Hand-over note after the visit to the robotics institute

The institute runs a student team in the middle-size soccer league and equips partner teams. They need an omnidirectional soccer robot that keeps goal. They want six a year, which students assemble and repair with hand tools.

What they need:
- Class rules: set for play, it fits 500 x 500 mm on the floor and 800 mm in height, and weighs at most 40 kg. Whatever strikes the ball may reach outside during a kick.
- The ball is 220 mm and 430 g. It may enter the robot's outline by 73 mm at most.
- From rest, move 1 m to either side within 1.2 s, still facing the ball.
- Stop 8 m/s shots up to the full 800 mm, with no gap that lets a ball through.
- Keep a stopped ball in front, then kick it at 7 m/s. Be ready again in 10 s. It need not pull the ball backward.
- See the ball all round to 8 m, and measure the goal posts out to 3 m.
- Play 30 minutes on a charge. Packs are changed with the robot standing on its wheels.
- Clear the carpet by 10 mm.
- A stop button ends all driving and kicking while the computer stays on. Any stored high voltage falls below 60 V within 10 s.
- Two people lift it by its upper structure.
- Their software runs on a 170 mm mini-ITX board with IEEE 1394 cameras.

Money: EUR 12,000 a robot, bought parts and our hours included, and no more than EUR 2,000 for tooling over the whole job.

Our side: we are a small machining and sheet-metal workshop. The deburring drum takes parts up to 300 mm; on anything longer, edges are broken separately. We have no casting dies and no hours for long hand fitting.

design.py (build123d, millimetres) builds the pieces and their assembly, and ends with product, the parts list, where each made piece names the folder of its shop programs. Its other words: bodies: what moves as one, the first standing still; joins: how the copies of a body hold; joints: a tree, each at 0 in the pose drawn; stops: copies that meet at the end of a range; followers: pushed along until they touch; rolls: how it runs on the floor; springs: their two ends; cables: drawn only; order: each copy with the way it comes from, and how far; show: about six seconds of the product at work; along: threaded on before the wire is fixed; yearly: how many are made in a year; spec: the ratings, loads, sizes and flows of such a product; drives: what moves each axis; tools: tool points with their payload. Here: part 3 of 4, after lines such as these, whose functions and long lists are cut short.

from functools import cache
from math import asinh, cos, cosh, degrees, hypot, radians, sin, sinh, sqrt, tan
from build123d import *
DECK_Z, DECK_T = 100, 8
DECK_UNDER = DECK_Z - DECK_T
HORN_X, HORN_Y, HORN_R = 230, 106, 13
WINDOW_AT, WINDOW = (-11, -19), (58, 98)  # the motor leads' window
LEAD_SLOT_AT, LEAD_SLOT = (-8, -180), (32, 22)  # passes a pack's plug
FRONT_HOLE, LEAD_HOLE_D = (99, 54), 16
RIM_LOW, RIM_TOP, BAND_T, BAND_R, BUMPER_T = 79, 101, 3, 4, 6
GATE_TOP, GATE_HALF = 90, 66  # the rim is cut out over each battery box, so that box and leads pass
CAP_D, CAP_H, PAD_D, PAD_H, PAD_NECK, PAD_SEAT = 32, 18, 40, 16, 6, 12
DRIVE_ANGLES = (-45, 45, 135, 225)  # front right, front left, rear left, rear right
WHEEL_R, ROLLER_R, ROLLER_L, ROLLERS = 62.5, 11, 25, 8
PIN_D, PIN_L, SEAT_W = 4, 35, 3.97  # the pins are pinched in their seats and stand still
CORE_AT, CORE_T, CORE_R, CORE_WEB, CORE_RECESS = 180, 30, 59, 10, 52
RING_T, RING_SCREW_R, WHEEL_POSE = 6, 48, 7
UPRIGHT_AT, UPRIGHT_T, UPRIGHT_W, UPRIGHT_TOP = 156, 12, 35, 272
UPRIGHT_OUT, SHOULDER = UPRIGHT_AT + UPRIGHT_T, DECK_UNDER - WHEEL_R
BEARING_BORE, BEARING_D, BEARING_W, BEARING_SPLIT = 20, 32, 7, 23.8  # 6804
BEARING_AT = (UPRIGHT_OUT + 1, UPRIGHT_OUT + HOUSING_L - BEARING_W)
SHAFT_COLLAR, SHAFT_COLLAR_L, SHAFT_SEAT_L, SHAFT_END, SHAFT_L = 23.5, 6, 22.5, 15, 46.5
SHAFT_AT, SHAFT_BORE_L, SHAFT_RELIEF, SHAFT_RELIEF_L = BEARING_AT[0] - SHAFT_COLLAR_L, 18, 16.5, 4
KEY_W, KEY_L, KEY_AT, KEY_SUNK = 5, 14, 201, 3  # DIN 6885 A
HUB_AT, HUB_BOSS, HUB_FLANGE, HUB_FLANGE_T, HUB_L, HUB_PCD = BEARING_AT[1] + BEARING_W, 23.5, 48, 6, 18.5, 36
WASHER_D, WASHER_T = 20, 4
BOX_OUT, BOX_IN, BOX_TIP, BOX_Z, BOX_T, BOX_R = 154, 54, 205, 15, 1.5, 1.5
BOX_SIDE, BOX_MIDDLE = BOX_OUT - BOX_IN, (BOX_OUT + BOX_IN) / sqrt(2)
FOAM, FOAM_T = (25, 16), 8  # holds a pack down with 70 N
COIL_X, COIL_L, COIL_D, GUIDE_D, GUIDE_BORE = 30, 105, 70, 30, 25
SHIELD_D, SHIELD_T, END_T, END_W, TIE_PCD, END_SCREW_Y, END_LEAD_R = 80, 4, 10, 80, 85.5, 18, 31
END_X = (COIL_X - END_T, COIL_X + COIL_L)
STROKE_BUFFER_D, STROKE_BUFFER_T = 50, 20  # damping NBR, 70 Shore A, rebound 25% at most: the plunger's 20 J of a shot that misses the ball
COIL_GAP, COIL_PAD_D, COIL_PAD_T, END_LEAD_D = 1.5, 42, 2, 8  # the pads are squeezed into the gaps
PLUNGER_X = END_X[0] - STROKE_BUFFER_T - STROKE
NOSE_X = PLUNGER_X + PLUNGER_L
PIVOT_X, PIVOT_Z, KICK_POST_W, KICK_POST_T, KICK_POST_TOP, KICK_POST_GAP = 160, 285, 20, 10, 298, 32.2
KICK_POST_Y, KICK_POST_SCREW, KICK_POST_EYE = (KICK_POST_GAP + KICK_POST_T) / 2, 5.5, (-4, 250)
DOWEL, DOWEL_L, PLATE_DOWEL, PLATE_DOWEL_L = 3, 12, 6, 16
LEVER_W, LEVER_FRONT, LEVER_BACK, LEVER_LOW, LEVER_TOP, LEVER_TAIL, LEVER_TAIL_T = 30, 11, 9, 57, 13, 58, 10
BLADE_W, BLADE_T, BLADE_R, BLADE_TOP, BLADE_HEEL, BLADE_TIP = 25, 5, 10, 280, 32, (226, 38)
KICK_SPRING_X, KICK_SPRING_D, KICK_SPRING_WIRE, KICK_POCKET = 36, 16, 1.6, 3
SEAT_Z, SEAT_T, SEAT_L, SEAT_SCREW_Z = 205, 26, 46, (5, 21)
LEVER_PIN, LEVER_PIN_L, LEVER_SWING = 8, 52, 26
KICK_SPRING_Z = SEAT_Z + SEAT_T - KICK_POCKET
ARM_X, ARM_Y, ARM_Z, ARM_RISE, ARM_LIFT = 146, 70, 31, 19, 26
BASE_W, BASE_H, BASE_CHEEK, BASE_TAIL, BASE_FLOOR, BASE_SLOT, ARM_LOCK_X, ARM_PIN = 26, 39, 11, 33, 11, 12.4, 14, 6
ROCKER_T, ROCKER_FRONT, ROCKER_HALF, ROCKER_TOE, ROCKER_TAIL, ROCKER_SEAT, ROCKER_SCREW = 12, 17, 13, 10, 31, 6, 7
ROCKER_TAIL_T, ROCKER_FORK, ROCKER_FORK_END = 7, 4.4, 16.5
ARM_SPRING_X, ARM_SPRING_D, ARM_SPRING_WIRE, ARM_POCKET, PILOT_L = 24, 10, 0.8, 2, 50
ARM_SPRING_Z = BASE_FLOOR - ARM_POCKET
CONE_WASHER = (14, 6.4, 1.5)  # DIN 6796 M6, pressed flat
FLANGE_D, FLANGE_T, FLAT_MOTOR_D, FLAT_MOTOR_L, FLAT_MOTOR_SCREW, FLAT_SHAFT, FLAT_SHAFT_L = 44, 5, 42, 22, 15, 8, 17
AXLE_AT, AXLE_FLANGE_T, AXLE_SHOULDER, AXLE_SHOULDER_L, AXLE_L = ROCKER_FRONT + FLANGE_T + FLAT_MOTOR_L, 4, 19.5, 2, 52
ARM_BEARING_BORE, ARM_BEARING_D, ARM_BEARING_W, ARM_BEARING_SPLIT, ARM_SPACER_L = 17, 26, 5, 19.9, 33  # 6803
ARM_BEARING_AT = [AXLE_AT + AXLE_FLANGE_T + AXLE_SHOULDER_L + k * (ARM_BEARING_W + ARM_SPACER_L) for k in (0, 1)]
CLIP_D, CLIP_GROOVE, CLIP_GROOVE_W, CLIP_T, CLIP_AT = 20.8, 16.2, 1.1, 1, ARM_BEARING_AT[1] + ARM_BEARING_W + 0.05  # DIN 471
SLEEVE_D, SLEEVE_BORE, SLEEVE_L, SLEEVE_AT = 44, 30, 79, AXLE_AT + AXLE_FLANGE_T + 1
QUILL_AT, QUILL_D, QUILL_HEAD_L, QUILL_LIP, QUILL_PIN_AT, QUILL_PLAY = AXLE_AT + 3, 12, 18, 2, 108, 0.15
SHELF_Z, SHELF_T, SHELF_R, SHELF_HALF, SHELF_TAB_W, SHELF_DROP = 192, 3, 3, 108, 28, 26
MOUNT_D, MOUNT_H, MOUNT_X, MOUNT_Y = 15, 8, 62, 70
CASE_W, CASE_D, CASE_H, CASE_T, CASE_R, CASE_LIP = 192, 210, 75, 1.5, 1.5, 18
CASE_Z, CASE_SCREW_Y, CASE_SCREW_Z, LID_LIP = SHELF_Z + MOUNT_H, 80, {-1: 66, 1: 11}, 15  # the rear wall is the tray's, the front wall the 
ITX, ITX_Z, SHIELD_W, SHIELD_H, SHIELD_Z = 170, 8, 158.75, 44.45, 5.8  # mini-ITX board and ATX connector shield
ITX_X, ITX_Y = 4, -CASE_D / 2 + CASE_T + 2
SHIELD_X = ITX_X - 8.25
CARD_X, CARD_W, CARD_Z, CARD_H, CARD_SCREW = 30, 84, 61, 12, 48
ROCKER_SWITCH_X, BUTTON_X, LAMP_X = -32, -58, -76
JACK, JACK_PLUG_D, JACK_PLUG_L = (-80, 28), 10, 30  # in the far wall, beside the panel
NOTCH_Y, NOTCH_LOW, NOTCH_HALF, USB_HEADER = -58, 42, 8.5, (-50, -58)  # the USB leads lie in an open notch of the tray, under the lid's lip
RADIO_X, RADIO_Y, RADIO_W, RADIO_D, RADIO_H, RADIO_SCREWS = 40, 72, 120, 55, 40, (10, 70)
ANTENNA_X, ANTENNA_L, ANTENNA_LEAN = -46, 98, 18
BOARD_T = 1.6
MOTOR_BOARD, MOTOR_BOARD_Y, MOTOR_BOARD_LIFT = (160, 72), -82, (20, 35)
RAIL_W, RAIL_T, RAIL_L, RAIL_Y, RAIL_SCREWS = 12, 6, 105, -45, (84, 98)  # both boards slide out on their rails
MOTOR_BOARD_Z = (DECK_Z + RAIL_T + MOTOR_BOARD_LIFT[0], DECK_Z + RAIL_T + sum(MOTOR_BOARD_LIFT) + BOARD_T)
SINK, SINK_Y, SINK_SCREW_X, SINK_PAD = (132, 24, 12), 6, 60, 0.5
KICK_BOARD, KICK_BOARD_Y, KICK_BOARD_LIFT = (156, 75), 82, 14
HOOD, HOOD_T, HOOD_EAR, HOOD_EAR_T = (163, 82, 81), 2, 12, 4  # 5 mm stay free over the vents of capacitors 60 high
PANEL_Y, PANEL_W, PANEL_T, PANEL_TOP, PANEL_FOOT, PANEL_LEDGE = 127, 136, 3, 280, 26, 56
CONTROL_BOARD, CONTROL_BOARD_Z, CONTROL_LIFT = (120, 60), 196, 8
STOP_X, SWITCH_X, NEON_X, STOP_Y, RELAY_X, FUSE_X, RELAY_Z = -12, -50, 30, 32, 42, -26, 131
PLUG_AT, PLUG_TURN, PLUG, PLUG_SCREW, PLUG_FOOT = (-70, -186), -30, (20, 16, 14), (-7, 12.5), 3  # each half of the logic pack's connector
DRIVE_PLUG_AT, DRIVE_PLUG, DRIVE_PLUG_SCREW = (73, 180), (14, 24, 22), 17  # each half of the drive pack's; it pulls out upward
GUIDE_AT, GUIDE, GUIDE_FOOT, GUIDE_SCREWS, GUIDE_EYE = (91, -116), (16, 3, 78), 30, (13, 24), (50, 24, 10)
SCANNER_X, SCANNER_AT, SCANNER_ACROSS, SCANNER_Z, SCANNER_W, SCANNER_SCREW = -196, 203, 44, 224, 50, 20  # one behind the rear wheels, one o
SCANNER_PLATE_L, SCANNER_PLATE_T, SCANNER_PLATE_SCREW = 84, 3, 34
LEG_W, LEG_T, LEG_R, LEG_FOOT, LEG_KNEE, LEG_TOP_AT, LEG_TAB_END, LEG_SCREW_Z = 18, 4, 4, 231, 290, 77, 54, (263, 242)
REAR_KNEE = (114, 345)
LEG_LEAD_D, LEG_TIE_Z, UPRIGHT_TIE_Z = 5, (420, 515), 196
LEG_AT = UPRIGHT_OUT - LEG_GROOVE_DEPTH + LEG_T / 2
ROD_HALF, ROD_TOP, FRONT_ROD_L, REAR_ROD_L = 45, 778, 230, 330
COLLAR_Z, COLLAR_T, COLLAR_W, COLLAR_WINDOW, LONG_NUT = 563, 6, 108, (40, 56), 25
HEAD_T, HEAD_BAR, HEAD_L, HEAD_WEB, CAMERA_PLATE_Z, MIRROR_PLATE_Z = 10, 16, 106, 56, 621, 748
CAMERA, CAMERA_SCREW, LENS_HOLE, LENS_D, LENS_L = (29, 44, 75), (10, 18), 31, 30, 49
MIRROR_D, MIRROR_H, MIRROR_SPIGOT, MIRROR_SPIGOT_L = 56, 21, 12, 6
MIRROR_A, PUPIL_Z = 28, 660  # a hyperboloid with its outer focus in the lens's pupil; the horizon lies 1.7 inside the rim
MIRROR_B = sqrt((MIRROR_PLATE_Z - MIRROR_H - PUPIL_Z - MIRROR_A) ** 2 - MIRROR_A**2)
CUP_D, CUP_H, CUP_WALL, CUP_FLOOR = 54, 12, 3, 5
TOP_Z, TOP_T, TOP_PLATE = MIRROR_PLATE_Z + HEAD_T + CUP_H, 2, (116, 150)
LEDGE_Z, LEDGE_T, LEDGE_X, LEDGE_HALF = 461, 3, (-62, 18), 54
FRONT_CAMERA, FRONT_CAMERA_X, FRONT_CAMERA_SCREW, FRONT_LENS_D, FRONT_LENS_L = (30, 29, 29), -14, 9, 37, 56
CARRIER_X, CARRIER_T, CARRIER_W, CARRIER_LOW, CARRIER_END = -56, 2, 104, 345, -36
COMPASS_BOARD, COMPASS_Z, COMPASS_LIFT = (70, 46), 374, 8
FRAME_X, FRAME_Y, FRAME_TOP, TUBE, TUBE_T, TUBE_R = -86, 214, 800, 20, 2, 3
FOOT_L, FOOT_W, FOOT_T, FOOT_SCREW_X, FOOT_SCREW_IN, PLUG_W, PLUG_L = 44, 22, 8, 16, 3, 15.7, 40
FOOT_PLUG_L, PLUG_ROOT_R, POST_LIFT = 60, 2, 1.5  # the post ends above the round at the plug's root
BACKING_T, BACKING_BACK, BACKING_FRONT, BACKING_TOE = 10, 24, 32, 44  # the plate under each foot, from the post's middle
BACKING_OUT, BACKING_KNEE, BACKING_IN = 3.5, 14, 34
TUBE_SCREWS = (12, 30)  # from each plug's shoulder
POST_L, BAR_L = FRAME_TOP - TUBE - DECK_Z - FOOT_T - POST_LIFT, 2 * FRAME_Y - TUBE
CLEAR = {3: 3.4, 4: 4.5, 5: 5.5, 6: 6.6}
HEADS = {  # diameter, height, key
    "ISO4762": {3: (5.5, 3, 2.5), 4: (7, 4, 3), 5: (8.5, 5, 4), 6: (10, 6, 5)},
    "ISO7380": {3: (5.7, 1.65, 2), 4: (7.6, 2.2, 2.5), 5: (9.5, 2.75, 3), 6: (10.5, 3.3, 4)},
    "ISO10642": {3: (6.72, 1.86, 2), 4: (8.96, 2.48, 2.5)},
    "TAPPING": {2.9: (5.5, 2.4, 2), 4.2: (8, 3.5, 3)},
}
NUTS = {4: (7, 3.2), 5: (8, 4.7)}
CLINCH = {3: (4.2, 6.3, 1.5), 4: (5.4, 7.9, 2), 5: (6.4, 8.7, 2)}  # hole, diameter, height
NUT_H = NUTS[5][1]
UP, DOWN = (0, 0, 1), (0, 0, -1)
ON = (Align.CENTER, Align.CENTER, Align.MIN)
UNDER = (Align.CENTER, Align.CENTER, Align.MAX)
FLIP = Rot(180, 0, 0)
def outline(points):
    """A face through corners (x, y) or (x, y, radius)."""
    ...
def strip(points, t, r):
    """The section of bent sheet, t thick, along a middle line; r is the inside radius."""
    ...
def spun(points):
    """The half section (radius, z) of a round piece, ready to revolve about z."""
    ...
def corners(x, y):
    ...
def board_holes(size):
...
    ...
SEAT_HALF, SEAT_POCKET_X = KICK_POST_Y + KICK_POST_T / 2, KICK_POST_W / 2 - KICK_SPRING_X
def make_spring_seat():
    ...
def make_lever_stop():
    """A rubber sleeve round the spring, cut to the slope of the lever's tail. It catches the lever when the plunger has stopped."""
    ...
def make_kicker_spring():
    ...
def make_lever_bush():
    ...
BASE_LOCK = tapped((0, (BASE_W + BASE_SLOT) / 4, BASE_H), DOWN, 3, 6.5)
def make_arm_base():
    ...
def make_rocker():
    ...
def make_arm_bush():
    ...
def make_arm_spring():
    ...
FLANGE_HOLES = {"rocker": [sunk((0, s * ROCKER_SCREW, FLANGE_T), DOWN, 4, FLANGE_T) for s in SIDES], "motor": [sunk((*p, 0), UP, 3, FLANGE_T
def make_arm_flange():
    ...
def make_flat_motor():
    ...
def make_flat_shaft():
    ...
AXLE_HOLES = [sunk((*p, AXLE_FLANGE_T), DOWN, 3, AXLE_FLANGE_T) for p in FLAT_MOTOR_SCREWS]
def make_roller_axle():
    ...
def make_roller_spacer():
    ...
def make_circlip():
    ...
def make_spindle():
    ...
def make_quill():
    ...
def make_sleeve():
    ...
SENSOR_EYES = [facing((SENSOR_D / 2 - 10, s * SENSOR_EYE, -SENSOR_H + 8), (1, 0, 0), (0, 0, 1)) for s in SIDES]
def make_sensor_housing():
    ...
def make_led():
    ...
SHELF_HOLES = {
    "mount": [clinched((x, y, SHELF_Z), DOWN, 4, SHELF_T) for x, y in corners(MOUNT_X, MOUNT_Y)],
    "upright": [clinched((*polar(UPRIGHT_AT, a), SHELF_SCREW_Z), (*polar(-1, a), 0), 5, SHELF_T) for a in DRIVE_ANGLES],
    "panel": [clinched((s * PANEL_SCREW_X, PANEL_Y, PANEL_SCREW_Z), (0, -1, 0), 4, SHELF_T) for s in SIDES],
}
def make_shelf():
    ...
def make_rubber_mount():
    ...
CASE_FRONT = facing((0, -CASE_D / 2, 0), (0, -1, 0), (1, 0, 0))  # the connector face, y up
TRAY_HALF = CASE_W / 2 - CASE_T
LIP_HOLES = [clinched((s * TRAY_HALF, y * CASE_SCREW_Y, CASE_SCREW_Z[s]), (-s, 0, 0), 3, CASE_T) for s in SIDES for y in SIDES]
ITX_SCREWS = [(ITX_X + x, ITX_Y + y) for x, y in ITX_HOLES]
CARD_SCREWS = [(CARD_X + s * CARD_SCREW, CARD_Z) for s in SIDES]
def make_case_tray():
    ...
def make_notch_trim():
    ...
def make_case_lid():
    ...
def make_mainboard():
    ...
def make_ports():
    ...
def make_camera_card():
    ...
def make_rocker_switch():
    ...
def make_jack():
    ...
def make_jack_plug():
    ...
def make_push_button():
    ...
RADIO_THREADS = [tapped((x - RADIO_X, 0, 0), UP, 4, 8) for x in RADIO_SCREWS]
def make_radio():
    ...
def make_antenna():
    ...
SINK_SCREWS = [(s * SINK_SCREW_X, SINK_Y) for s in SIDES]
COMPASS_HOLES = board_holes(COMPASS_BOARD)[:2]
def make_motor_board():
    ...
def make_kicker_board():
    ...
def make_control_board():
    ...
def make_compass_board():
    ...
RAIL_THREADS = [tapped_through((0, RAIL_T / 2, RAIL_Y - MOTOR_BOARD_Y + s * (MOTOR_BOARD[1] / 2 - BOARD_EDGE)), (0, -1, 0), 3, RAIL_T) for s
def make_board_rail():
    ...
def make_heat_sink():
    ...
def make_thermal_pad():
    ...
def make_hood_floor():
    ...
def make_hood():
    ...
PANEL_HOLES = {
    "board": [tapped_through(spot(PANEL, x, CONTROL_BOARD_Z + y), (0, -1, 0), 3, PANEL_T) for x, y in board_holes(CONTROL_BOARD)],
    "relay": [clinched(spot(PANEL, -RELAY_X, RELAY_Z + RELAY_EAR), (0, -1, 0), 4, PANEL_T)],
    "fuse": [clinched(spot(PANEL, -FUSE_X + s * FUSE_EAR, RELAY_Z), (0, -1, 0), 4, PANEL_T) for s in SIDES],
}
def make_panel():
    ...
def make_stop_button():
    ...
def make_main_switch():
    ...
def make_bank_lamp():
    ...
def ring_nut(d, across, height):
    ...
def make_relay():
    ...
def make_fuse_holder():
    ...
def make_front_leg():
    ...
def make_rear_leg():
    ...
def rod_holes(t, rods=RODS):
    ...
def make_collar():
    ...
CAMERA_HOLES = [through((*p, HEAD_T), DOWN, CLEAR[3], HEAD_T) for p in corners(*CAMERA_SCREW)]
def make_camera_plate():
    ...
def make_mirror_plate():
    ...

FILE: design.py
def on_mirror(u, across=1):
    """The point (radius, z) of the hyperbola at its parameter u; across divides it for the corner of two tangents."""
    return MIRROR_B * sinh(u) / across, MIRROR_A * (cosh(u) / across - 1) - MIRROR_H


MIRROR_END = asinh(MIRROR_D / 2 / MIRROR_B)
MIRROR_BACK = [(0, MIRROR_SPIGOT_L), (MIRROR_SPIGOT / 2 - 0.52, MIRROR_SPIGOT_L), (MIRROR_SPIGOT / 2 - 0.02, MIRROR_SPIGOT_L - 0.5), (MIRROR_SPIGOT / 2 - 0.02, 0), (MIRROR_D / 2, 0), on_mirror(MIRROR_END)]
MIRROR_THREAD = tapped((0, 0, MIRROR_SPIGOT_L), DOWN, 6, 13)
CUP_SECTION = [(CLEAR[6] / 2, 0), (CUP_D / 2, 0), (CUP_D / 2, CUP_H), (CUP_D / 2 - CUP_WALL, CUP_H), (CUP_D / 2 - CUP_WALL, CUP_FLOOR, 1), (CLEAR[6] / 2, CUP_FLOOR)]


def make_mirror():
    with BuildPart() as convex:
        with BuildSketch(Plane.XZ):
            with BuildLine():
                Polyline(on_mirror(0), *MIRROR_BACK)
                Bezier(on_mirror(MIRROR_END), on_mirror(MIRROR_END / 2, cosh(MIRROR_END / 2)), on_mirror(0), weights=[1, cosh(MIRROR_END / 2), 1])
            make_face()
        revolve(axis=Axis.Z)
        add(drilling([MIRROR_THREAD]), mode=Mode.SUBTRACT)
    return convex.part


def make_mirror_cup():
    with BuildPart() as cup:
        revolve(spun(CUP_SECTION), Axis.Z)
    return cup.part


def make_top_plate():
    with BuildPart() as plate:
        with BuildSketch():
            RectangleRounded(*TOP_PLATE, 3)
            with Locations(RODS):
                Circle(CLEAR[5] / 2, mode=Mode.SUBTRACT)
        extrude(amount=TOP_T)
    return plate.part


C_MOUNT = 25.4
CAMERA_THREADS = [tapped((*p, 0), DOWN, 3, 7.5) for p in corners(*CAMERA_SCREW)]


def make_camera():
    with BuildPart() as camera:
        Box(*CAMERA, align=UNDER)
        fillet(camera.edges().filter_by(Axis.Z), 2)
        Cylinder(C_MOUNT / 2, 6, align=UNDER, mode=Mode.SUBTRACT)
        add(drilling(CAMERA_THREADS), mode=Mode.SUBTRACT)
    return camera.part


def make_lens():
    r = LENS_D / 2
    with BuildPart() as lens:
        revolve(spun([(0, -4), (C_MOUNT / 2, -4), (C_MOUNT / 2, 0), (r - 1, 0), (r - 1, 20), (r, 20), (r, 31), (r - 1, 31), (r - 1, 34), (r, 34), (r, LENS_L, 1), (r - 3, LENS_L), (r - 4, LENS_L - 3), (0, LENS_L - 3)]), Axis.Z)
    return lens.part


FRONT_CAMERA_THREADS = [tapped((s * FRONT_CAMERA_SCREW, 0, 0), UP, 3, 6) for s in SIDES]
FRONT_MOUNT = facing((FRONT_CAMERA[0] / 2, 0, FRONT_CAMERA[2] / 2), (1, 0, 0))


def make_front_camera():
    with BuildPart() as camera:
        Box(*FRONT_CAMERA, align=ON)
        fillet(camera.edges().filter_by(Axis.X), 1.5)
        with Locations(FRONT_MOUNT):
            Cylinder(C_MOUNT / 2, 4.2, align=UNDER, mode=Mode.SUBTRACT)
        add(drilling([{**h, "depth": 6.5} for h in FRONT_CAMERA_THREADS]), mode=Mode.SUBTRACT)
    return camera.part


def make_front_lens():
    r, end = FRONT_LENS_D / 2, FRONT_LENS_L
    with BuildPart() as lens:
        revolve(spun([(0, -4), (C_MOUNT / 2, -4), (C_MOUNT / 2, 0), (14, 0), (14, 14), (13, 14), (13, 20), (r, 20, 1), (r, 32), (r - 1, 32), (r - 1, 35), (r, 35), (r, end, 1), (r - 3, end), (r - 5, end - 4), (0, end - 4)]), Axis.Z)
    return lens.part


def make_camera_ledge():
    with BuildPart() as ledge:
        extrude(outline([(LEDGE_X[0], -LEDGE_HALF, 3), (CARRIER_END, -LEDGE_HALF, 6), (LEDGE_X[1], -20, 4), (LEDGE_X[1], 20, 4), (CARRIER_END, LEDGE_HALF, 6), (LEDGE_X[0], LEDGE_HALF, 3)]), LEDGE_T)
        add(drilling(rod_holes(LEDGE_T, REAR_RODS) + [through((FRONT_CAMERA_X + h["at"][0], 0, 0), UP, CLEAR[3], LEDGE_T) for h in FRONT_CAMERA_THREADS]), mode=Mode.SUBTRACT)
    return ledge.part


def make_board_carrier():
    wall, top = CARRIER_X + CARRIER_T / 2, LEDGE_Z - CARRIER_T / 2
    with BuildPart() as carrier:
        extrude(Plane.XZ * strip([(wall, CARRIER_LOW), (wall, top), (CARRIER_END, top)], CARRIER_T, CARRIER_T), CARRIER_W / 2, both=True)
        add(drilling([*(through((*p, LEDGE_Z), DOWN, CLEAR[5], CARRIER_T) for p in REAR_RODS), *(through(spot(CARRIER, *p), (1, 0, 0), CLEAR[3], CARRIER_T) for p in COMPASS_HOLES)]), mode=Mode.SUBTRACT)
    return carrier.part


# ---- Keeper frame
FOOT_HOLES = [through((s * FOOT_SCREW_X, FOOT_SCREW_IN, FOOT_T), DOWN, CLEAR[6], FOOT_T) for s in SIDES]
FOOT_THREADS = [tapped_through((0, -PLUG_W / 2, FOOT_T + z), (0, 1, 0), 5, PLUG_W) for z in TUBE_SCREWS]
FOOT_OUTLINE, PLUG_OUTLINE = [(*p, 4) for p in corners(FOOT_L / 2, FOOT_W / 2)], [(*p, 2) for p in corners(PLUG_W / 2, PLUG_W / 2)]


def make_post_foot():
    with BuildPart() as foot:
        extrude(outline(FOOT_OUTLINE), FOOT_T)
        extrude(outline(PLUG_OUTLINE), FOOT_T + FOOT_PLUG_L)
        shoulder = foot.faces().filter_by(Plane.XY).sort_by(Axis.Z)[1]
        fillet(shoulder.inner_wires()[0].edges(), PLUG_ROOT_R)
        chamfer(foot.edges().group_by(Axis.Z)[-1], 0.8)
        add(drilling(FOOT_HOLES + FOOT_THREADS), mode=Mode.SUBTRACT)
    return foot.part


BACKING_HOLES = [tapped_through((s * FOOT_SCREW_X, FOOT_SCREW_IN, BACKING_T), DOWN, 6, BACKING_T) for s in SIDES]


def make_backing_plate():
    """Takes a foot's screws under the deck, between wheel slot and battery box, and spreads the post's moment."""
    with BuildPart() as plate:
        extrude(outline([(-BACKING_BACK, -BACKING_OUT, 2), (BACKING_TOE, -BACKING_OUT, 2), (BACKING_TOE, BACKING_KNEE + BACKING_FRONT - BACKING_TOE, 2), (BACKING_FRONT, BACKING_KNEE, 6),
                         (BACKING_FRONT, BACKING_IN, 4), (BACKING_IN - BACKING_KNEE - BACKING_BACK, BACKING_IN, 4), (-BACKING_BACK, BACKING_KNEE, 4)]), BACKING_T)
        add(drilling(BACKING_HOLES), mode=Mode.SUBTRACT)
    return plate.part


def tube_holes(length, way, lift=0):
    return [through((-way[0] * TUBE / 2, -way[1] * TUBE / 2, z), way, CLEAR[5], TUBE_T) for z in (*(z - lift for z in TUBE_SCREWS), *(length - z for z in TUBE_SCREWS))]


POST_HOLES, BAR_HOLES = tube_holes(POST_L, (0, 1, 0), POST_LIFT), tube_holes(BAR_L, (-1, 0, 0))


def frame_tube(length, holes):
    with BuildPart() as tube:
        with BuildSketch():
            RectangleRounded(TUBE, TUBE, TUBE_R)
            RectangleRounded(TUBE - 2 * TUBE_T, TUBE - 2 * TUBE_T, TUBE_R - TUBE_T, mode=Mode.SUBTRACT)
        extrude(amount=length)
        add(drilling(holes), mode=Mode.SUBTRACT)
    return tube.part


def make_post():
    return frame_tube(POST_L, POST_HOLES)


def make_top_bar():
    return frame_tube(BAR_L, BAR_HOLES)


CORNER_THREADS = [*(tapped((0, -PLUG_W / 2, -TUBE / 2 - z), (0, 1, 0), 5, PLUG_W) for z in TUBE_SCREWS), *(tapped((PLUG_W / 2, TUBE / 2 + z, 0), (-1, 0, 0), 5, PLUG_W) for z in TUBE_SCREWS)]


def make_corner():
    with BuildPart() as corner:
        Box(TUBE, TUBE, TUBE)
        fillet(corner.edges(), 1)
        extrude(outline(PLUG_OUTLINE), -TUBE / 2 - PLUG_L)
        extrude(Plane.XZ * outline(PLUG_OUTLINE), -TUBE / 2 - PLUG_L)
        add(drilling(CORNER_THREADS), mode=Mode.SUBTRACT)
    return corner.part


# ---- Standard parts
@cache
def make_standard(name):
    kind, size = name.split()
    d, length = (*map(float, size.lstrip("M").split("x")), 0)[:2]
    r, lead = d / 2, d / 10
    with BuildPart() as part:
        if kind in HEADS:
            across, high, key = HEADS[kind][d]
            tip = [(0, -length), (r - lead, -length), (r, lead - length)] if kind != "TAPPING" else [(0, -length), (0.1 * d, -length), (r, 0.8 * d - length)]
            head = {"ISO4762": [(r, 0), (across / 2, 0), (across / 2, high - lead), (across / 2 - lead, high)],
                    "ISO7380": [(r, 0), (across / 2, 0), (across / 2, 0.15 * high), (0.36 * across, high, 0.6 * high)],
                    "TAPPING": [(r, 0), (across / 2, 0), (across / 2, high, 0.45 * high)],
                    "ISO10642": [(r, -high), (across / 2, 0)]}[kind]
            top = head[-1][1]
            revolve(spun([*tip, *head, (0, top)]), Axis.Z)
            with BuildSketch(Plane.XY.offset(top)):
                RegularPolygon(key / 2, 6, major_radius=False)
            extrude(amount=-0.55 * high, mode=Mode.SUBTRACT)
        elif kind in ("ISO4032", "ISO10511"):
            across, high = NUTS[d]
            with BuildSketch():
                RegularPolygon(across / 2, 6, major_radius=False)
            extrude(amount=high)
            if kind == "ISO10511":
                Cylinder(0.47 * across, high + 1.5, align=ON)
            Hole(r)
        elif kind == "ISO7089":
            Cylinder(d, 1, align=ON)
            Hole(r + 0.15)
        elif kind == "CLINCH":
            shank, across, high = CLINCH[d]
            revolve(spun([(r, -0.9), (shank / 2, -0.9), (shank / 2, 0), (across / 2, 0), (across / 2, high), (r, high)]), Axis.Z)
        elif kind == "STANDOFF":
            Cylinder(2.1, length, align=ON)
            Hole(r)
        else:  # dowels, rods and set screws
            low = 0 if kind == "ISO2338" else -length
            revolve(spun([(0, low), (r - lead, low), (r, low + lead), (r, low + length - lead), (r - lead, low + length), (0, low + length)]), Axis.Z)
            if kind == "ISO4026":
                with BuildSketch():
                    RegularPolygon(d / 4, 6, major_radius=False)
                extrude(amount=-d / 2, mode=Mode.SUBTRACT)
    return part.part


SPACER_STUD, SPACER_THREAD = 6, 7


def make_spacer(length):
    """A hexagon spacer, M3 outside below and inside above."""
    with BuildPart() as spacer:
        with BuildSketch():
            RegularPolygon(2.75, 6, major_radius=False)
        extrude(amount=length)
        Cylinder(1.5, SPACER_STUD, align=UNDER)
        with Locations((0, 0, length)):
            Cylinder(1.5, min(SPACER_THREAD, length - 2), align=UNDER, mode=Mode.SUBTRACT)
    return spacer.part


# ---- Fasteners: what each is, and its places
def at_rods(z, rods=RODS, turn=Location()):
    return [Pos(*p, z) * turn for p in rods]


def within(places, inner):
    return [place * one for place in places for one in inner]


UPRIGHTS = [axle * Pos(0, 0, UPRIGHT_AT) for axle in AXLES]
HOUSINGS = [axle * Pos(0, 0, UPRIGHT_OUT) for axle in AXLES]
BEARINGS = within(AXLES, [Pos(0, 0, at) for at in BEARING_AT])
CORES = [wheel * Pos(0, 0, CORE_AT) for wheel in WHEELS]
WASHERS = [wheel * Pos(0, 0, HUB_AT + HUB_L) for wheel in WHEELS]
FLANGES = [arm * Pos(0, 0, ROCKER_FRONT) for arm in ARMS]
FLAT_MOTORS = [flange * Pos(0, 0, FLANGE_T) for flange in FLANGES]
SPINDLES = [arm * Pos(0, 0, SLEEVE_AT) for arm in ARMS]
ROLLER_AXLES = [arm * Pos(0, 0, AXLE_AT) for arm in ARMS]

ARM_BEARINGS = within(ARMS, [Pos(0, 0, at) for at in ARM_BEARING_AT])
HORNS = [Pos(HORN_X, s * HORN_Y, 0) for s in SIDES]
MOTOR_BOARDS = [Pos(0, MOTOR_BOARD_Y, z) for z in MOTOR_BOARD_Z]
BRACKET = Rot(0, 0, DRIVE_ANGLES[1])
SCANNERS = [BRACKET * Pos(SCANNER_AT, SCANNER_ACROSS, SCANNER_Z + SCANNER_PLATE_T) * FLIP, Pos(SCANNER_X, 0, DECK_UNDER - SCANNER_PLATE_T)]
KICKER_BOARD = Pos(0, KICK_BOARD_Y, DECK_Z + KICK_BOARD_LIFT)
CONTROL = PANEL * Pos(0, CONTROL_BOARD_Z, CONTROL_LIFT)
COMPASS = CARRIER * Pos(0, 0, COMPASS_LIFT)
CONNECTORS = CASE * CASE_FRONT
CARD = CONNECTORS * Pos(CARD_X, CARD_Z, -CASE_T)
JACK_PLACE = facing((JACK[0], CASE_D / 2, CASE_Z + JACK[1]), (0, 1, 0))
RADIO = Pos(RADIO_X, RADIO_Y, CASE_Z + CASE_H)
STOP, SWITCH, NEON = (Pos(x, PANEL_Y + STOP_Y, PANEL_TOP) for x in (STOP_X, SWITCH_X, NEON_X))
FRONT_CAMERA_PLACE = Pos(FRONT_CAMERA_X, 0, LEDGE_Z + LEDGE_T)
POSTS = [foot * Pos(0, 0, FOOT_T + POST_LIFT) for foot in FEET]
BAR = facing((FRAME_X, -BAR_L / 2, FRAME_TOP - TUBE / 2), (0, 1, 0), (1, 0, 0))
CORNERS = [foot * Pos(0, 0, FRAME_TOP - TUBE / 2 - DECK_Z) for foot in FEET]
RIM_SCREWS = seats(bumper_holes(-1) + bumper_holes(1))
ARM_LOCKS = [base * Pos(-ARM_LOCK_X, 0, -DECK_T) * FLIP for base in ARM_BASES]
on_top = lambda board, holes: [board * Pos(*p, BOARD_T) for p in holes]


def on_leg(angle, knee, z):
    """A place in the slanted part of a tower leg: x across it, y along it, z out of its outer face."""
    way = Vector(LEG_TOP_AT - knee[0], 0, COLLAR_Z - LEG_T / 2 - knee[1])
    return Rot(0, 0, angle) * facing(Vector(knee[0], 0, knee[1]) + way * (z - knee[1]) / way.Z, (way.Z, 0, -way.X), (0, 1, 0))


TIED_LEGS = [(DRIVE_ANGLES[0], (LEG_AT, LEG_KNEE)), (DRIVE_ANGLES[3], REAR_KNEE)]
LEG_TIES = [on_leg(*leg, z) for leg in TIED_LEGS for z in LEG_TIE_Z]

FASTENERS = {
    "Band screw": ("ISO10642 M3x10", seats(DECK_HOLES["band"], BAND_T)),
    "Bumper screw": ("ISO7380 M4x16", RIM_SCREWS),
    "Bumper nut": ("ISO10511 M4", [place * Pos(0, 0, -BAND_T - BUMPER_T) * FLIP for place in RIM_SCREWS]),
    "Horn screw": ("ISO4762 M5x40", [horn * Pos(0, 0, DECK_Z + CAP_H - 6) for horn in HORNS]),
    "Horn nut": ("ISO10511 M5", [horn * Pos(0, 0, DECK_UNDER - PAD_SEAT) * FLIP for horn in HORNS]),
    "Box nut": ("CLINCH M4", within(BOXES, behind(BOX_NUT_HOLES, BOX_T))),
    "Plug screw": ("ISO7380 M3x10", seats(DECK_HOLES["plug"], PLUG_FOOT)),
    "Socket screw": ("ISO7380 M3x10", seats(DECK_HOLES["socket"], PLUG_FOOT)),
    "Guide screw": ("ISO7380 M3x10", seats(DECK_HOLES["guide"], GUIDE[1])),
    "Scanner screw": ("ISO10642 M3x8", within(SCANNERS, seats(SCANNER_PLATE_HOLES))),
    "Scanner plate screw": ("ISO7380 M4x10", within([BRACKET], seats(BRACKET_THREADS, SCANNER_PLATE_T)) + seats(DECK_HOLES["scanner"], SCANNER_PLATE_T)),
    "Upright screw": ("ISO4762 M5x20", seats(DECK_HOLES["upright"])),
    "Gearhead screw": ("ISO4762 M4x12", within(UPRIGHTS, seats(UPRIGHT_HOLES["gearhead"]))),
    "Housing screw": ("ISO7380 M4x12", within(HOUSINGS, seats(HOUSING_HOLES))),
    "Hub screw": ("ISO4762 M4x16", within(CORES, seats(CORE_HOLES))),
    "Wheel screw": ("ISO7380 M6x16", [washer * Pos(0, 0, WASHER_T) for washer in WASHERS]),
    "Ring screw": ("TAPPING 4.2x16", within(ROW_PLACES, [Pos(*lug, RING_T) for lug in LUGS])),
    "Roller pin": (f"ISO2338 {PIN_D}x{PIN_L}", [place * Pos(0, 0, -PIN_L / 2) for place in ROLLER_PLACES]),
    "Tie rod": ("ROD M5x135", [SOLENOID * Pos(*p, END_X[1] + END_T + 5) for p in TIE_RODS]),
    "Tie nut": ("ISO4032 M5", [SOLENOID * Pos(*p, z) * turn for z, turn in ((END_X[0], FLIP), (END_X[1] + END_T, Location())) for p in TIE_RODS]),
    "Solenoid screw": ("ISO4762 M5x16", seats(DECK_HOLES["solenoid"])),
    "Plunger stud": ("ROD M8x35", [SOLENOID * Pos(0, 0, NOSE_X + 20)]),
    "Kicker post screw": ("ISO4762 M5x20", seats(DECK_HOLES["kicker post"])),
    "Plate dowel": (f"ISO2338 {PLATE_DOWEL}x{PLATE_DOWEL_L}", [Pos(x + END_T / 2, 0, DECK_UNDER + 1) for x in END_X]),
    "Post dowel": (f"ISO2338 {DOWEL}x{DOWEL_L}", [post * Pos(0, 0, DOWEL_L / 2) * FLIP for post in KICK_POSTS]),
    "Seat dowel": (f"ISO2338 {DOWEL}x{DOWEL_L}", [facing((PIVOT_X - (KICK_POST_W + DOWEL_L) / 2, s * KICK_POST_Y, SEAT_Z + SEAT_DOWEL_Z), (1, 0, 0)) for s in SIDES]),
    "Lever pin screw": ("ISO4026 M4x8", [post * Pos(0, 0, PIVOT_Z - DECK_Z + LEVER_PIN / 2 + 8) for post in KICK_POSTS]),
    "Blade screw": ("ISO4762 M6x16", within([LEVER], seats(LEVER_THREADS, BLADE_T))),
    "Seat screw": ("ISO4762 M4x30", within(KICK_POSTS, seats(KICK_POST_HOLES["seat"]))),
    "Arm screw": ("ISO4762 M6x20", seats(DECK_HOLES["arm"], CONE_WASHER[2])),
    "Lock washer": ("ISO7089 M5", ARM_LOCKS),
    "Lock screw": ("ISO4762 M5x16", [place * Pos(0, 0, 1) for place in ARM_LOCKS]),
    "Arm pin screw": ("ISO4026 M3x5", within(ARM_BASES, seats([BASE_LOCK]))),
    "Spring pilot": (f"ROD M4x{PILOT_L}", [base * Pos(-ARM_SPRING_X, 0, PILOT_L + 1) for base in ARM_BASES]),
    "Rest nut": ("ISO10511 M4", [base * Pos(-ARM_SPRING_X, 0, ARM_Z + ROCKER_SEAT + ROCKER_TAIL_T + 0.2) for base in ARM_BASES]),
    "Flange screw": ("ISO10642 M4x12", within(FLANGES, seats(FLANGE_HOLES["rocker"]))),
    "Flat motor screw": ("ISO10642 M3x10", within(FLANGES, seats(FLANGE_HOLES["motor"]))),
    "Axle screw": ("ISO10642 M3x10", within(ROLLER_AXLES, seats(AXLE_HOLES))),
    "Quill pin": (f"ISO2338 {DOWEL}x{SLEEVE_BORE}", [arm * facing((-SLEEVE_BORE / 2, 0, QUILL_PIN_AT), (1, 0, 0)) for arm in ARMS]),
    "Sensor screw": ("TAPPING 2.9x16", seats(DECK_HOLES["sensor"])),
    "Shelf screw": ("ISO7380 M5x16", within(UPRIGHTS, seats(UPRIGHT_HOLES["shelf"]))),
    "Tab nut": ("CLINCH M5", behind(SHELF_HOLES["upright"], SHELF_T)),
    "Shelf nut": ("CLINCH M4", behind(SHELF_HOLES["mount"] + SHELF_HOLES["panel"], SHELF_T)),
    "Panel nut": ("CLINCH M4", behind(PANEL_HOLES["relay"] + PANEL_HOLES["fuse"], PANEL_T)),
    "Tray nut": ("CLINCH M3", within([CASE], behind(LIP_HOLES, CASE_T))),
    "Tray screw": ("ISO7380 M4x6", [CASE * Pos(*p, CASE_T) for p in corners(MOUNT_X, MOUNT_Y)]),
    "Tray standoff": ("STANDOFF M3x8", [CASE * Pos(*p, 0) for p in ITX_SCREWS]),
    "Mainboard screw": ("ISO7380 M3x6", [CASE * Pos(*p, ITX_Z + BOARD_T) for p in ITX_SCREWS]),
    "Card screw": ("ISO7380 M3x6", [CONNECTORS * Pos(*p, 0) for p in CARD_SCREWS]),
    "Lid screw": ("ISO7380 M3x6", within([CASE], seats(LIP_HOLES, CASE_T))),
    "Radio screw": ("ISO7380 M4x8", within([RADIO], seats(RADIO_THREADS, CASE_T))),
    "Sink screw": ("ISO7380 M3x8", [place for board in MOTOR_BOARDS for place in on_top(board, SINK_SCREWS)]),
    "Motor board screw": ("ISO7380 M3x6", on_top(MOTOR_BOARDS[1], board_holes(MOTOR_BOARD))),
    "Rail screw": ("ISO7380 M4x12", seats(DECK_HOLES["rail"], RAIL_T)),
    "Kicker board screw": ("TAPPING 2.9x9.5", on_top(KICKER_BOARD, board_holes(KICK_BOARD))),
    "Board screw": ("ISO7380 M3x6", on_top(CONTROL, board_holes(CONTROL_BOARD))),
    "Compass screw": ("ISO7380 M3x5", on_top(COMPASS, COMPASS_HOLES) + [CARRIER * Pos(*p, -CARRIER_T) * FLIP for p in COMPASS_HOLES]),
    "Hood screw": ("ISO4762 M3x12", seats(DECK_HOLES["hood"], HOOD_T + HOOD_EAR_T)),
    "Panel screw": ("ISO7380 M4x10", seats(DECK_HOLES["panel"] + SHELF_HOLES["panel"], PANEL_T)),
    "Relay screw": ("ISO7380 M4x8", seats(PANEL_HOLES["relay"] + PANEL_HOLES["fuse"], 2)),
    "Leg screw": ("ISO7380 M5x12", within([UPRIGHTS[k] for k in (0, 2, 3)], seats(UPRIGHT_HOLES["leg"], LEG_T))),
    "Bracket screw": ("ISO7380 M5x16", within([BRACKET], seats(BRACKET_HOLES))),
    "Front rod": (f"ROD M5x{FRONT_ROD_L}", at_rods(ROD_TOP, [p for p in RODS if p[0] > 0])),
    "Rear rod": (f"ROD M5x{REAR_ROD_L}", at_rods(ROD_TOP, REAR_RODS)),
    "Leg nut": ("ISO4032 M5", at_rods(COLLAR_Z - LEG_T - NUT_H)),
    "Ledge nut": ("ISO4032 M5", at_rods(LEDGE_Z + LEDGE_T, REAR_RODS) + at_rods(LEDGE_Z - CARRIER_T - NUT_H, REAR_RODS)),
    "Camera nut": ("ISO4032 M5", at_rods(CAMERA_PLATE_Z - NUT_H) + at_rods(CAMERA_PLATE_Z + HEAD_T)),
    "Mirror nut": ("ISO4032 M5", at_rods(MIRROR_PLATE_Z - NUT_H) + at_rods(MIRROR_PLATE_Z + HEAD_T)),
    "Top nut": ("ISO4032 M5", at_rods(TOP_Z - NUT_H) + at_rods(TOP_Z + TOP_T)),
    "Camera screw": ("ISO4762 M3x16", within([Pos(0, 0, CAMERA_PLATE_Z)], seats(CAMERA_HOLES))),
    "Front camera screw": ("ISO4762 M3x8", within([FRONT_CAMERA_PLACE], seats(FRONT_CAMERA_THREADS, LEDGE_T))),
    "Mirror screw": ("ISO4762 M6x20", [Pos(0, 0, MIRROR_PLATE_Z + HEAD_T + CUP_FLOOR)]),
    "Foot screw": ("ISO4762 M6x25", within(FEET, seats(FOOT_HOLES))),
    "Post screw": ("ISO7380 M5x16", within(POSTS, seats(POST_HOLES))),
    "Bar screw": ("ISO7380 M5x16", within([BAR], seats(BAR_HOLES))),
}


def fitted(name):
    return copies(make_standard(FASTENERS[name][0]), FASTENERS[name][1])


def copies(piece, places):
    return [place * piece for place in places]


if __name__ == "__main__":
    cap, pad, pack, led = make_horn_cap(), make_horn_pad(), make_pack(), make_led()
    assembly = Compound(children=[
        Location() * make_deck(),  # Deck-1
        Location() * make_right_band(),  # Right band-1
        Location() * make_left_band(),  # Left band-1
        Location() * make_bumper(),  # Bumper-1
        *copies(make_cable_tie(RIM_LOW), SLOT_TIES + HOLE_TIES),  # Cable tie
        *copies(make_cable_tie(GATE_TOP), SIDE_TIES),  # Side tie
        *copies(make_leg_tie(), LEG_TIES),  # Leg tie
        UPRIGHTS[0] * Pos(0, UPRIGHT_TIE_Z - WHEEL_R, UPRIGHT_T / 2) * Rot(0, 180, 0) * make_upright_tie(),  # Upright tie-1
        HORNS[0] * Pos(0, 0, DECK_Z) * cap,  # Right cap-1
        HORNS[1] * Pos(0, 0, DECK_Z) * cap,  # Left cap-1
        HORNS[0] * Pos(0, 0, DECK_UNDER) * FLIP * pad,  # Right pad-1
        HORNS[1] * Pos(0, 0, DECK_UNDER) * FLIP * pad,  # Left pad-1
        *copies(make_battery_box(), BOXES),  # Battery box
        *copies(make_box_stud(), seats(DECK_HOLES["box stud"])),  # Box stud
        *copies(make_box_screw(), seats(DECK_HOLES["box"])),  # Box screw
        BOXES[0] * Pos(0, 0, BOX_T) * pack,  # Logic pack-1
        BOXES[1] * Pos(0, 0, BOX_T) * pack,  # Drive pack-1
        *copies(make_pack_pad(), [Pos(0, s * BOX_MIDDLE, DECK_UNDER - FOAM_T) for s in SIDES]),  # Pack pad
        LOGIC_PLUG * make_plug(),  # Plug-1
        LOGIC_PLUG * make_logic_plug(),  # Logic plug-1
        DRIVE_SOCKET * make_drive_socket(),  # Drive socket-1
        DRIVE_SOCKET * Pos(0, 0, DRIVE_PLUG[2]) * make_drive_plug(),  # Drive plug-1
        Pos(*GUIDE_AT, DECK_Z) * make_cable_guide(),  # Cable guide-1
        Pos(*FRONT_HOLE, DECK_Z) * make_grommet(DECK_T),  # Grommet-1
        Pos(*WINDOW_AT, DECK_Z) * make_trim(*WINDOW),  # Window trim-1
        *copies(make_trim(*LEAD_SLOT), LEAD_SLOTS),  # Slot trim
        *copies(make_scanner(), SCANNERS),  # Scanner
        *copies(make_scanner_plate(), SCANNERS),  # Scanner plate
        BRACKET * make_scanner_bracket(),  # Scanner bracket-1
        *copies(make_upright(), UPRIGHTS),  # Upright
        *copies(make_gearmotor(), UPRIGHTS),  # Gearmotor
        *copies(make_gear_shaft(), within(WHEELS, [Pos(0, 0, UPRIGHT_AT)])),  # Gear shaft
        *copies(make_bearing_housing(), HOUSINGS),  # Bearing housing
        *copies(make_outer_ring(), BEARINGS),  # Outer ring
        *copies(make_inner_ring(), BEARINGS),  # Inner ring
        *copies(make_bearing_spacer(), within(AXLES, [Pos(0, 0, BEARING_AT[0] + BEARING_W)])),  # Bearing spacer
        *copies(make_wheel_shaft(), within(WHEELS, [Pos(0, 0, SHAFT_AT)])),  # Wheel shaft
        *copies(make_key(), within(WHEELS, [Pos(SHAFT_END / 2 - KEY_SUNK, 0, KEY_AT)])),  # Key
        *copies(make_wheel_hub(), within(WHEELS, [Pos(0, 0, HUB_AT)])),  # Wheel hub
        *copies(make_wheel_core(), CORES),  # Wheel core
        *copies(make_wheel_ring(), ROW_PLACES),  # Wheel ring
        *copies(make_roller(), ROLLER_PLACES),  # Roller
        *copies(make_roller_bush(), ROLLER_PLACES),  # Roller bush
        *copies(make_wheel_washer(), WASHERS),  # Wheel washer
        *copies(make_end_plate(), [SOLENOID * Pos(0, 0, x) for x in END_X]),  # End plate
        SOLENOID * Pos(0, 0, COIL_X) * make_shield(),  # Shield-1
        SOLENOID * Pos(0, 0, COIL_X + COIL_GAP) * make_coil(),  # Coil-1
        *copies(make_coil_pad(), [SOLENOID * Pos(0, 0, x) for x in (COIL_X, END_X[1] - COIL_PAD_T)]),  # Coil pad
        SOLENOID * Pos(END_LEAD_R, 0, END_X[0]) * make_lead_bush(),  # Lead bush-1
        SOLENOID * Pos(0, 0, END_X[0]) * make_guide_tube(),  # Guide tube-1
        SOLENOID * Pos(0, 0, END_X[0] - STROKE_BUFFER_T) * make_stroke_buffer(),  # Stroke buffer-1
        SOLENOID * Pos(0, 0, END_X[1] + END_T) * make_buffer(),  # Buffer-1
        SOLENOID * Pos(0, 0, PLUNGER_X) * make_plunger(),  # Plunger-1
        SOLENOID * Pos(0, 0, NOSE_X) * make_nose(),  # Nose-1
        *copies(make_kicker_post(), KICK_POSTS),  # Kicker post
        LEVER * make_lever_head(),  # Lever head-1
        LEVER * make_blade(),  # Blade-1
        LEVER * Pos(0, 0, SEAT_HALF) * make_hinge_pin(LEVER_PIN, LEVER_PIN_L),  # Lever pin-1
        *copies(make_lever_bush(), [LEVER * turn * Pos(0, 0, LEVER_W / 2) for turn in (Location(), FLIP)]),  # Lever bush
        Pos(PIVOT_X - KICK_POST_W / 2, 0, SEAT_Z) * make_spring_seat(),  # Spring seat-1
        Pos(PIVOT_X - KICK_SPRING_X, 0, KICK_SPRING_Z) * make_kicker_spring(),  # Kicker spring-1
        Pos(PIVOT_X - KICK_SPRING_X, 0, SEAT_Z + SEAT_T) * make_lever_stop(),  # Lever stop-1
        *copies(make_arm_base(), ARM_BASES),  # Arm base
        *copies(tube_part(*CONE_WASHER), seats(DECK_HOLES["arm"])),  # Spring washer
        *copies(make_rocker(), ROCKERS),  # Rocker
        *copies(make_hinge_pin(ARM_PIN, BASE_W), within(ROCKERS, [Pos(0, 0, BASE_W / 2)])),  # Arm pin
        *copies(make_arm_bush(), within(ROCKERS, [Pos(0, 0, -ROCKER_T / 2)])),  # Arm bush
        *copies(make_arm_spring(), within(ARM_BASES, [Pos(-ARM_SPRING_X, 0, ARM_SPRING_Z)])),  # Arm spring
        *copies(make_arm_flange(), FLANGES),  # Arm flange
        *copies(make_flat_motor(), FLAT_MOTORS),  # Flat motor
        *copies(make_flat_shaft(), FLAT_MOTORS),  # Flat motor shaft
        *copies(make_roller_axle(), ROLLER_AXLES),  # Roller axle
        *copies(make_inner_ring(ARM_BEARING_BORE, ARM_BEARING_SPLIT, ARM_BEARING_W), ARM_BEARINGS),  # Axle ring
        *copies(make_outer_ring(ARM_BEARING_D, ARM_BEARING_SPLIT, ARM_BEARING_W), ARM_BEARINGS),  # Spindle ring
        *copies(make_roller_spacer(), within(ARM_BEARINGS[::2], [Pos(0, 0, ARM_BEARING_W)])),  # Roller spacer
        *copies(make_circlip(), within(ARMS, [Pos(0, 0, CLIP_AT)])),  # Circlip
        *copies(make_spindle(), SPINDLES),  # Spindle
        *copies(make_quill(), within(ARMS, [Pos(0, 0, QUILL_AT)])),  # Quill
        *copies(make_sleeve(), SPINDLES),  # Foam sleeve
        *copies(make_sensor_housing(), SENSORS),  # Sensor housing
        *copies(led, within(SENSORS, SENSOR_EYES[:1])),  # Infrared lamp
        *copies(led, within(SENSORS, SENSOR_EYES[1:])),  # Phototransistor
        Location() * make_shelf(),  # Shelf-1
        *copies(make_rubber_mount(), seats(SHELF_HOLES["mount"])),  # Rubber mount
        CASE * make_case_tray(),  # Case tray-1
        CASE * make_case_lid(),  # Case lid-1
        CASE * facing((-TRAY_HALF, NOTCH_Y, 0), (-1, 0, 0), (0, -1, 0)) * make_notch_trim(),  # Notch trim-1
        CASE * Pos(ITX_X, ITX_Y, ITX_Z) * make_mainboard(),  # Mainboard-1
        CONNECTORS * Pos(SHIELD_X, SHIELD_Z, 0) * make_ports(),  # Ports-1
        CARD * make_camera_card(),  # Camera card-1
        CONNECTORS * Pos(ROCKER_SWITCH_X, CARD_Z, 0) * make_rocker_switch(),  # Computer switch-1
        CONNECTORS * Pos(BUTTON_X, CARD_Z, 0) * make_push_button(),  # Reset button-1
        CONNECTORS * Pos(BUTTON_X, CARD_Z, -CASE_T - 2) * ring_nut(7, 10, 2),  # Button nut-1
        CONNECTORS * Pos(LAMP_X, CARD_Z, -CASE_T - 1) * led,  # Power lamp-1
        JACK_PLACE * make_jack(),  # Jack-1
        JACK_PLACE * make_jack_plug(),  # Jack plug-1
        JACK_PLACE * Pos(0, 0, -CASE_T - 2) * ring_nut(8, 11, 2),  # Jack nut-1
        RADIO * make_radio(),  # Radio-1
        RADIO * Pos(ANTENNA_X, 0, RADIO_H) * make_antenna(),  # Antenna-1
        *copies(make_motor_board(), MOTOR_BOARDS),  # Motor board
        *copies(make_thermal_pad(), within(MOTOR_BOARDS, [Pos(0, SINK_Y, -SINK_PAD)])),  # Thermal pad
        *copies(make_heat_sink(), within(MOTOR_BOARDS, [Pos(0, SINK_Y, -SINK_PAD)])),  # Heat sink

        *copies(make_board_rail(), RAILS),  # Board rail
        *copies(make_spacer(MOTOR_BOARD_LIFT[0]), within(RAILS, seats(RAIL_THREADS))),  # Lower spacer
        *copies(make_spacer(MOTOR_BOARD_LIFT[1]), on_top(MOTOR_BOARDS[0], board_holes(MOTOR_BOARD))),  # Upper spacer
        *copies(make_spacer(CONTROL_LIFT), seats(PANEL_HOLES["board"])),  # Short spacer
        KICKER_BOARD * make_kicker_board(),  # Kicker board-1
        Pos(0, KICK_BOARD_Y, DECK_Z) * make_hood_floor(),  # Hood floor-1
        Pos(0, KICK_BOARD_Y, DECK_Z + HOOD_T) * make_hood(),  # Hood-1
        Location() * make_panel(),  # Panel-1
        CONTROL * make_control_board(),  # Control board-1
        STOP * make_stop_button(),  # Stop button-1
        STOP * Pos(0, 0, -PANEL_T - 6) * ring_nut(22, 27, 6),  # Stop nut-1
        SWITCH * make_main_switch(),  # Main switch-1
        SWITCH * Pos(0, 0, -PANEL_T - 3) * ring_nut(12, 15, 3),  # Switch nut-1
        NEON * make_bank_lamp(),  # Bank lamp-1
        NEON * Pos(0, 0, -PANEL_T - 3) * ring_nut(10, 13, 3),  # Lamp nut-1
        PANEL * Pos(-RELAY_X, RELAY_Z, 0) * make_relay(),  # Relay-1
        PANEL * Pos(-FUSE_X, RELAY_Z, 0) * make_fuse_holder(),  # Fuse-1
        *copies(make_front_leg(), [Rot(0, 0, a) for a in DRIVE_ANGLES[:2]]),  # Front leg
        *copies(make_rear_leg(), [Rot(0, 0, a) for a in DRIVE_ANGLES[2:]]),  # Rear leg
        Pos(0, 0, COLLAR_Z) * make_collar(),  # Collar-1
        *copies(ring_nut(5, 8, LONG_NUT), at_rods(COLLAR_Z + COLLAR_T)),  # Long nut
        Pos(0, 0, CAMERA_PLATE_Z) * make_camera_plate(),  # Camera plate-1
        Pos(0, 0, CAMERA_PLATE_Z) * make_camera(),  # Camera-1
        Pos(0, 0, CAMERA_PLATE_Z) * make_lens(),  # Lens-1
        Pos(0, 0, MIRROR_PLATE_Z) * make_mirror_plate(),  # Mirror plate-1
        Pos(0, 0, MIRROR_PLATE_Z) * make_mirror(),  # Mirror-1
        Pos(0, 0, MIRROR_PLATE_Z + HEAD_T) * make_mirror_cup(),  # Mirror cup-1
        Pos(0, 0, TOP_Z) * make_top_plate(),  # Top plate-1
        Pos(0, 0, LEDGE_Z) * make_camera_ledge(),  # Camera ledge-1
        FRONT_CAMERA_PLACE * make_front_camera(),  # Front camera-1
        FRONT_CAMERA_PLACE * FRONT_MOUNT * make_front_lens(),  # Front lens-1
        Location() * make_board_carrier(),  # Board carrier-1
        *copies(ring_nut(3, 5.5, COMPASS_LIFT), [CARRIER * Pos(*p) for p in COMPASS_HOLES]),  # Compass spacer
        COMPASS * make_compass_board(),  # Compass board-1
        *copies(make_post_foot(), FEET),  # Post foot
        *copies(make_backing_plate(), BACKINGS),  # Backing plate
        *copies(make_post(), POSTS),  # Post
        BAR * make_top_bar(),  # Top bar-1
        *copies(make_corner(), CORNERS),  # Corner
        *fitted("Band screw"),  # Band screw
        *fitted("Bumper screw"),  # Bumper screw
        *fitted("Bumper nut"),  # Bumper nut
        *fitted("Horn screw"),  # Horn screw
        *fitted("Horn nut"),  # Horn nut
        *fitted("Box nut"),  # Box nut
        *fitted("Plug screw"),  # Plug screw
        *fitted("Socket screw"),  # Socket screw
        *fitted("Guide screw"),  # Guide screw
        *fitted("Scanner screw"),  # Scanner screw
        *fitted("Scanner plate screw"),  # Scanner plate screw
        *fitted("Upright screw"),  # Upright screw
        *fitted("Gearhead screw"),  # Gearhead screw
        *fitted("Housing screw"),  # Housing screw
        *fitted("Hub screw"),  # Hub screw
        *fitted("Wheel screw"),  # Wheel screw
        *fitted("Ring screw"),  # Ring screw
        *fitted("Roller pin"),  # Roller pin
        *fitted("Tie rod"),  # Tie rod
        *fitted("Tie nut"),  # Tie nut
        *fitted("Solenoid screw"),  # Solenoid screw
        *fitted("Plunger stud"),  # Plunger stud
        *fitted("Kicker post screw"),  # Kicker post screw
        *fitted("Plate dowel"),  # Plate dowel
        *fitted("Post dowel"),  # Post dowel
        *fitted("Seat dowel"),  # Seat dowel
        *fitted("Lever pin screw"),  # Lever pin screw
        *fitted("Blade screw"),  # Blade screw
        *fitted("Seat screw"),  # Seat screw
        *fitted("Arm screw"),  # Arm screw
        *fitted("Lock washer"),  # Lock washer
        *fitted("Lock screw"),  # Lock screw
        *fitted("Arm pin screw"),  # Arm pin screw
        *fitted("Spring pilot"),  # Spring pilot
        *fitted("Rest nut"),  # Rest nut
        *fitted("Flange screw"),  # Flange screw
        *fitted("Flat motor screw"),  # Flat motor screw
        *fitted("Axle screw"),  # Axle screw
        *fitted("Quill pin"),  # Quill pin
        *fitted("Sensor screw"),  # Sensor screw
        *fitted("Shelf screw"),  # Shelf screw
        *fitted("Tab nut"),  # Tab nut
        *fitted("Shelf nut"),  # Shelf nut
        *fitted("Panel nut"),  # Panel nut
        *fitted("Tray nut"),  # Tray nut
        *fitted("Tray screw"),  # Tray screw
        *fitted("Tray standoff"),  # Tray standoff
        *fitted("Mainboard screw"),  # Mainboard screw
        *fitted("Card screw"),  # Card screw
        *fitted("Lid screw"),  # Lid screw
        *fitted("Radio screw"),  # Radio screw
        *fitted("Sink screw"),  # Sink screw
        *fitted("Motor board screw"),  # Motor board screw
        *fitted("Rail screw"),  # Rail screw
        *fitted("Kicker board screw"),  # Kicker board screw
        *fitted("Board screw"),  # Board screw
        *fitted("Compass screw"),  # Compass screw
        *fitted("Hood screw"),  # Hood screw
        *fitted("Panel screw"),  # Panel screw
        *fitted("Relay screw"),  # Relay screw
        *fitted("Leg screw"),  # Leg screw
        *fitted("Bracket screw"),  # Bracket screw
        *fitted("Front rod"),  # Front rod
        *fitted("Rear rod"),  # Rear rod
        *fitted("Leg nut"),  # Leg nut
        *fitted("Ledge nut"),  # Ledge nut
        *fitted("Camera nut"),  # Camera nut
        *fitted("Mirror nut"),  # Mirror nut
        *fitted("Top nut"),  # Top nut
        *fitted("Camera screw"),  # Camera screw
        *fitted("Front camera screw"),  # Front camera screw
        *fitted("Mirror screw"),  # Mirror screw
        *fitted("Foot screw"),  # Foot screw
        *fitted("Post screw"),  # Post screw
        *fitted("Bar screw"),  # Bar screw
    ])


# ---- Copies by name
def some(name, first, last=None):
    return [f"{name}-{k}" for k in range(first, (last or first) + 1)]


def every(name):
    return some(name, 1, len(FASTENERS[name][1]))


def share(k, **counts):
    """The copies that belong to group k, when each group has so many of each piece."""
    return [copy for name, n in counts.items() for copy in some(name.replace("_", " "), k * n + 1, k * n + n)]


# ---- Pieces
ALUMINIUM, BENDING, STEEL, FREE_STEEL, ACETAL = "aluminium 6061-T6", "aluminium 5052-H32", "mild steel S235", "free-cutting steel 11SMnPb30", "acetal (POM)"
TOUGH_STEEL = "alloy steel 42CrMo4"
MADE = {  # material, finish
    "Deck": (ALUMINIUM, "aluminium"), "Right band": (BENDING, "aluminium"), "Left band": (BENDING, "aluminium"), "Bumper": ("rubber EPDM", "#34353a rubber"),
    "Battery box": (BENDING, "aluminium"), "Pack pad": ("foam", "black foam"), "Scanner plate": (BENDING, "aluminium"), "Board rail": (ALUMINIUM, "aluminium"), "Hood floor": ("PA12", "white plastic"),
    "Scanner bracket": (STEEL, "black paint"), "Cable guide": ("PA12", "white plastic"), "Roller bush": ("phosphor bronze", "bronze"),
    "Upright": (ALUMINIUM, "aluminium"), "Bearing housing": (ALUMINIUM, "aluminium"), "Bearing spacer": (ALUMINIUM, "aluminium"), "Wheel shaft": (TOUGH_STEEL, "blackened steel"),
    "Wheel hub": (ALUMINIUM, "black anodised aluminium"), "Wheel washer": (FREE_STEEL, "zinc steel"), "Wheel core": (ACETAL, "black plastic"), "Wheel ring": (ACETAL, "black plastic"), "Roller": ("rubber NBR", "#6683b0 rubber"),
    "End plate": (STEEL, "zinc steel"), "Shield": (STEEL, "zinc steel"), "Guide tube": ("phenolic laminate", "#6b4424 plastic"), "Buffer": ("rubber NR", "black rubber"),
    "Plunger": (FREE_STEEL, "zinc steel"), "Nose": (ACETAL, "white plastic"), "Kicker post": (ALUMINIUM, "aluminium"), "Lever head": (ALUMINIUM, "aluminium"),
    "Coil pad": ("rubber NR", "black rubber"), "Stroke buffer": ("rubber NBR", "black rubber"), "Lever stop": ("rubber NBR", "black rubber"),
    "Blade": (TOUGH_STEEL, "blackened steel"), "Spring seat": (ALUMINIUM, "aluminium"), "Kicker spring": ("spring steel", "blackened steel"),
    "Arm base": (ALUMINIUM, "aluminium"), "Rocker": (ALUMINIUM, "aluminium"), "Arm spring": ("spring steel", "blackened steel"), "Arm flange": (ALUMINIUM, "aluminium"),
    "Roller axle": (ALUMINIUM, "black anodised aluminium"), "Roller spacer": (ALUMINIUM, "aluminium"), "Quill": ("PA12", "#8b8a96 plastic"),
    "Spindle": (ALUMINIUM, "aluminium"), "Foam sleeve": ("foam", "#8b8a96 foam"), "Sensor housing": ("PA12", "black plastic"),
    "Shelf": (BENDING, "aluminium"), "Case tray": ("steel DC01", "#23262d paint"), "Case lid": ("steel DC01", "#23262d paint"), "Hood": ("PA12", "white plastic"), "Panel": (BENDING, "aluminium"),
    "Motor board": ("FR4", "green plastic"), "Kicker board": ("FR4", "green plastic"), "Control board": ("FR4", "green plastic"), "Compass board": ("FR4", "green plastic"),
    "Front leg": (STEEL, "black paint"), "Rear leg": (STEEL, "black paint"), "Collar": (ALUMINIUM, "aluminium"), "Camera plate": (ALUMINIUM, "aluminium"), "Mirror plate": (ALUMINIUM, "aluminium"), "Mirror": (ALUMINIUM, "chrome"),
    "Mirror cup": (ALUMINIUM, "aluminium"), "Top plate": (BENDING, "aluminium"), "Camera ledge": (BENDING, "aluminium"), "Board carrier": (BENDING, "#44463f paint"),
    "Post foot": (TOUGH_STEEL, "zinc steel"), "Backing plate": ("structural steel S355", "zinc steel"), "Post": (TOUGH_STEEL, "#241f24 paint"), "Top bar": (TOUGH_STEEL, "#241f24 paint"),
}
male = lambda d, pitch, start, end: [{"male": True, "d": d, "pitch": pitch, "from": [0, 0, start], "to": [0, 0, end]}]
female = lambda d, pitch, start, end: [{**male(d, pitch, start, end)[0], "male": False}]
spacer_threads = lambda length: male(3, 0.5, 0, -SPACER_STUD) + female(3, 0.5, length, length - min(SPACER_THREAD, length - 2))
GEARMOTOR, FLAT_MOTOR = "geared DC motor 24 V 150 W, 12.25:1, with 500-line encoder", "flat motor 42 x 22 with 8 mm shaft and four M3 in each face, 24 V 30 W, with built-in speed control for up to 36 V"
MAINBOARD, RADIO_UNIT = "mini-ITX mainboard with processor, cooler, memory, flash disk and 24 V 60 W plug-in supply for up to 34 V", "USB wireless unit 5 V 2.5 W with antenna"
STOP_UNIT, SWITCH_UNIT, JACK_UNIT = "latching stop button 22 mm, 24 V 6 A", "two-pole toggle switch 24 V 15 A", "power socket and plug 5.5 x 2.1, 24 V 5 A"
LOGIC_CONNECTOR, DRIVE_CONNECTOR = "keyed two-pole battery connector 30 A, fixed and loose half", "keyed two-pole battery connector 120 A for 10 mm2, fixed and loose half"
BOUGHT = {  # what, material, finish, grams, threads
    **{name: ("cable tie 4.6 x 150", "PA6", "black plastic", 1, []) for name in ("Cable tie", "Side tie", "Leg tie", "Upright tie")},
    **{f"{rail} pack": (f"lithium-ion battery pack 7S3P 25.9 V 7.5 Ah of {cell} A cells, with protection, thermistor, {amps} A fuse and lead", "PVC", "blue plastic", 1050, []) for rail, cell, amps in (("Logic", 10, 5), ("Drive", 35, 80))},
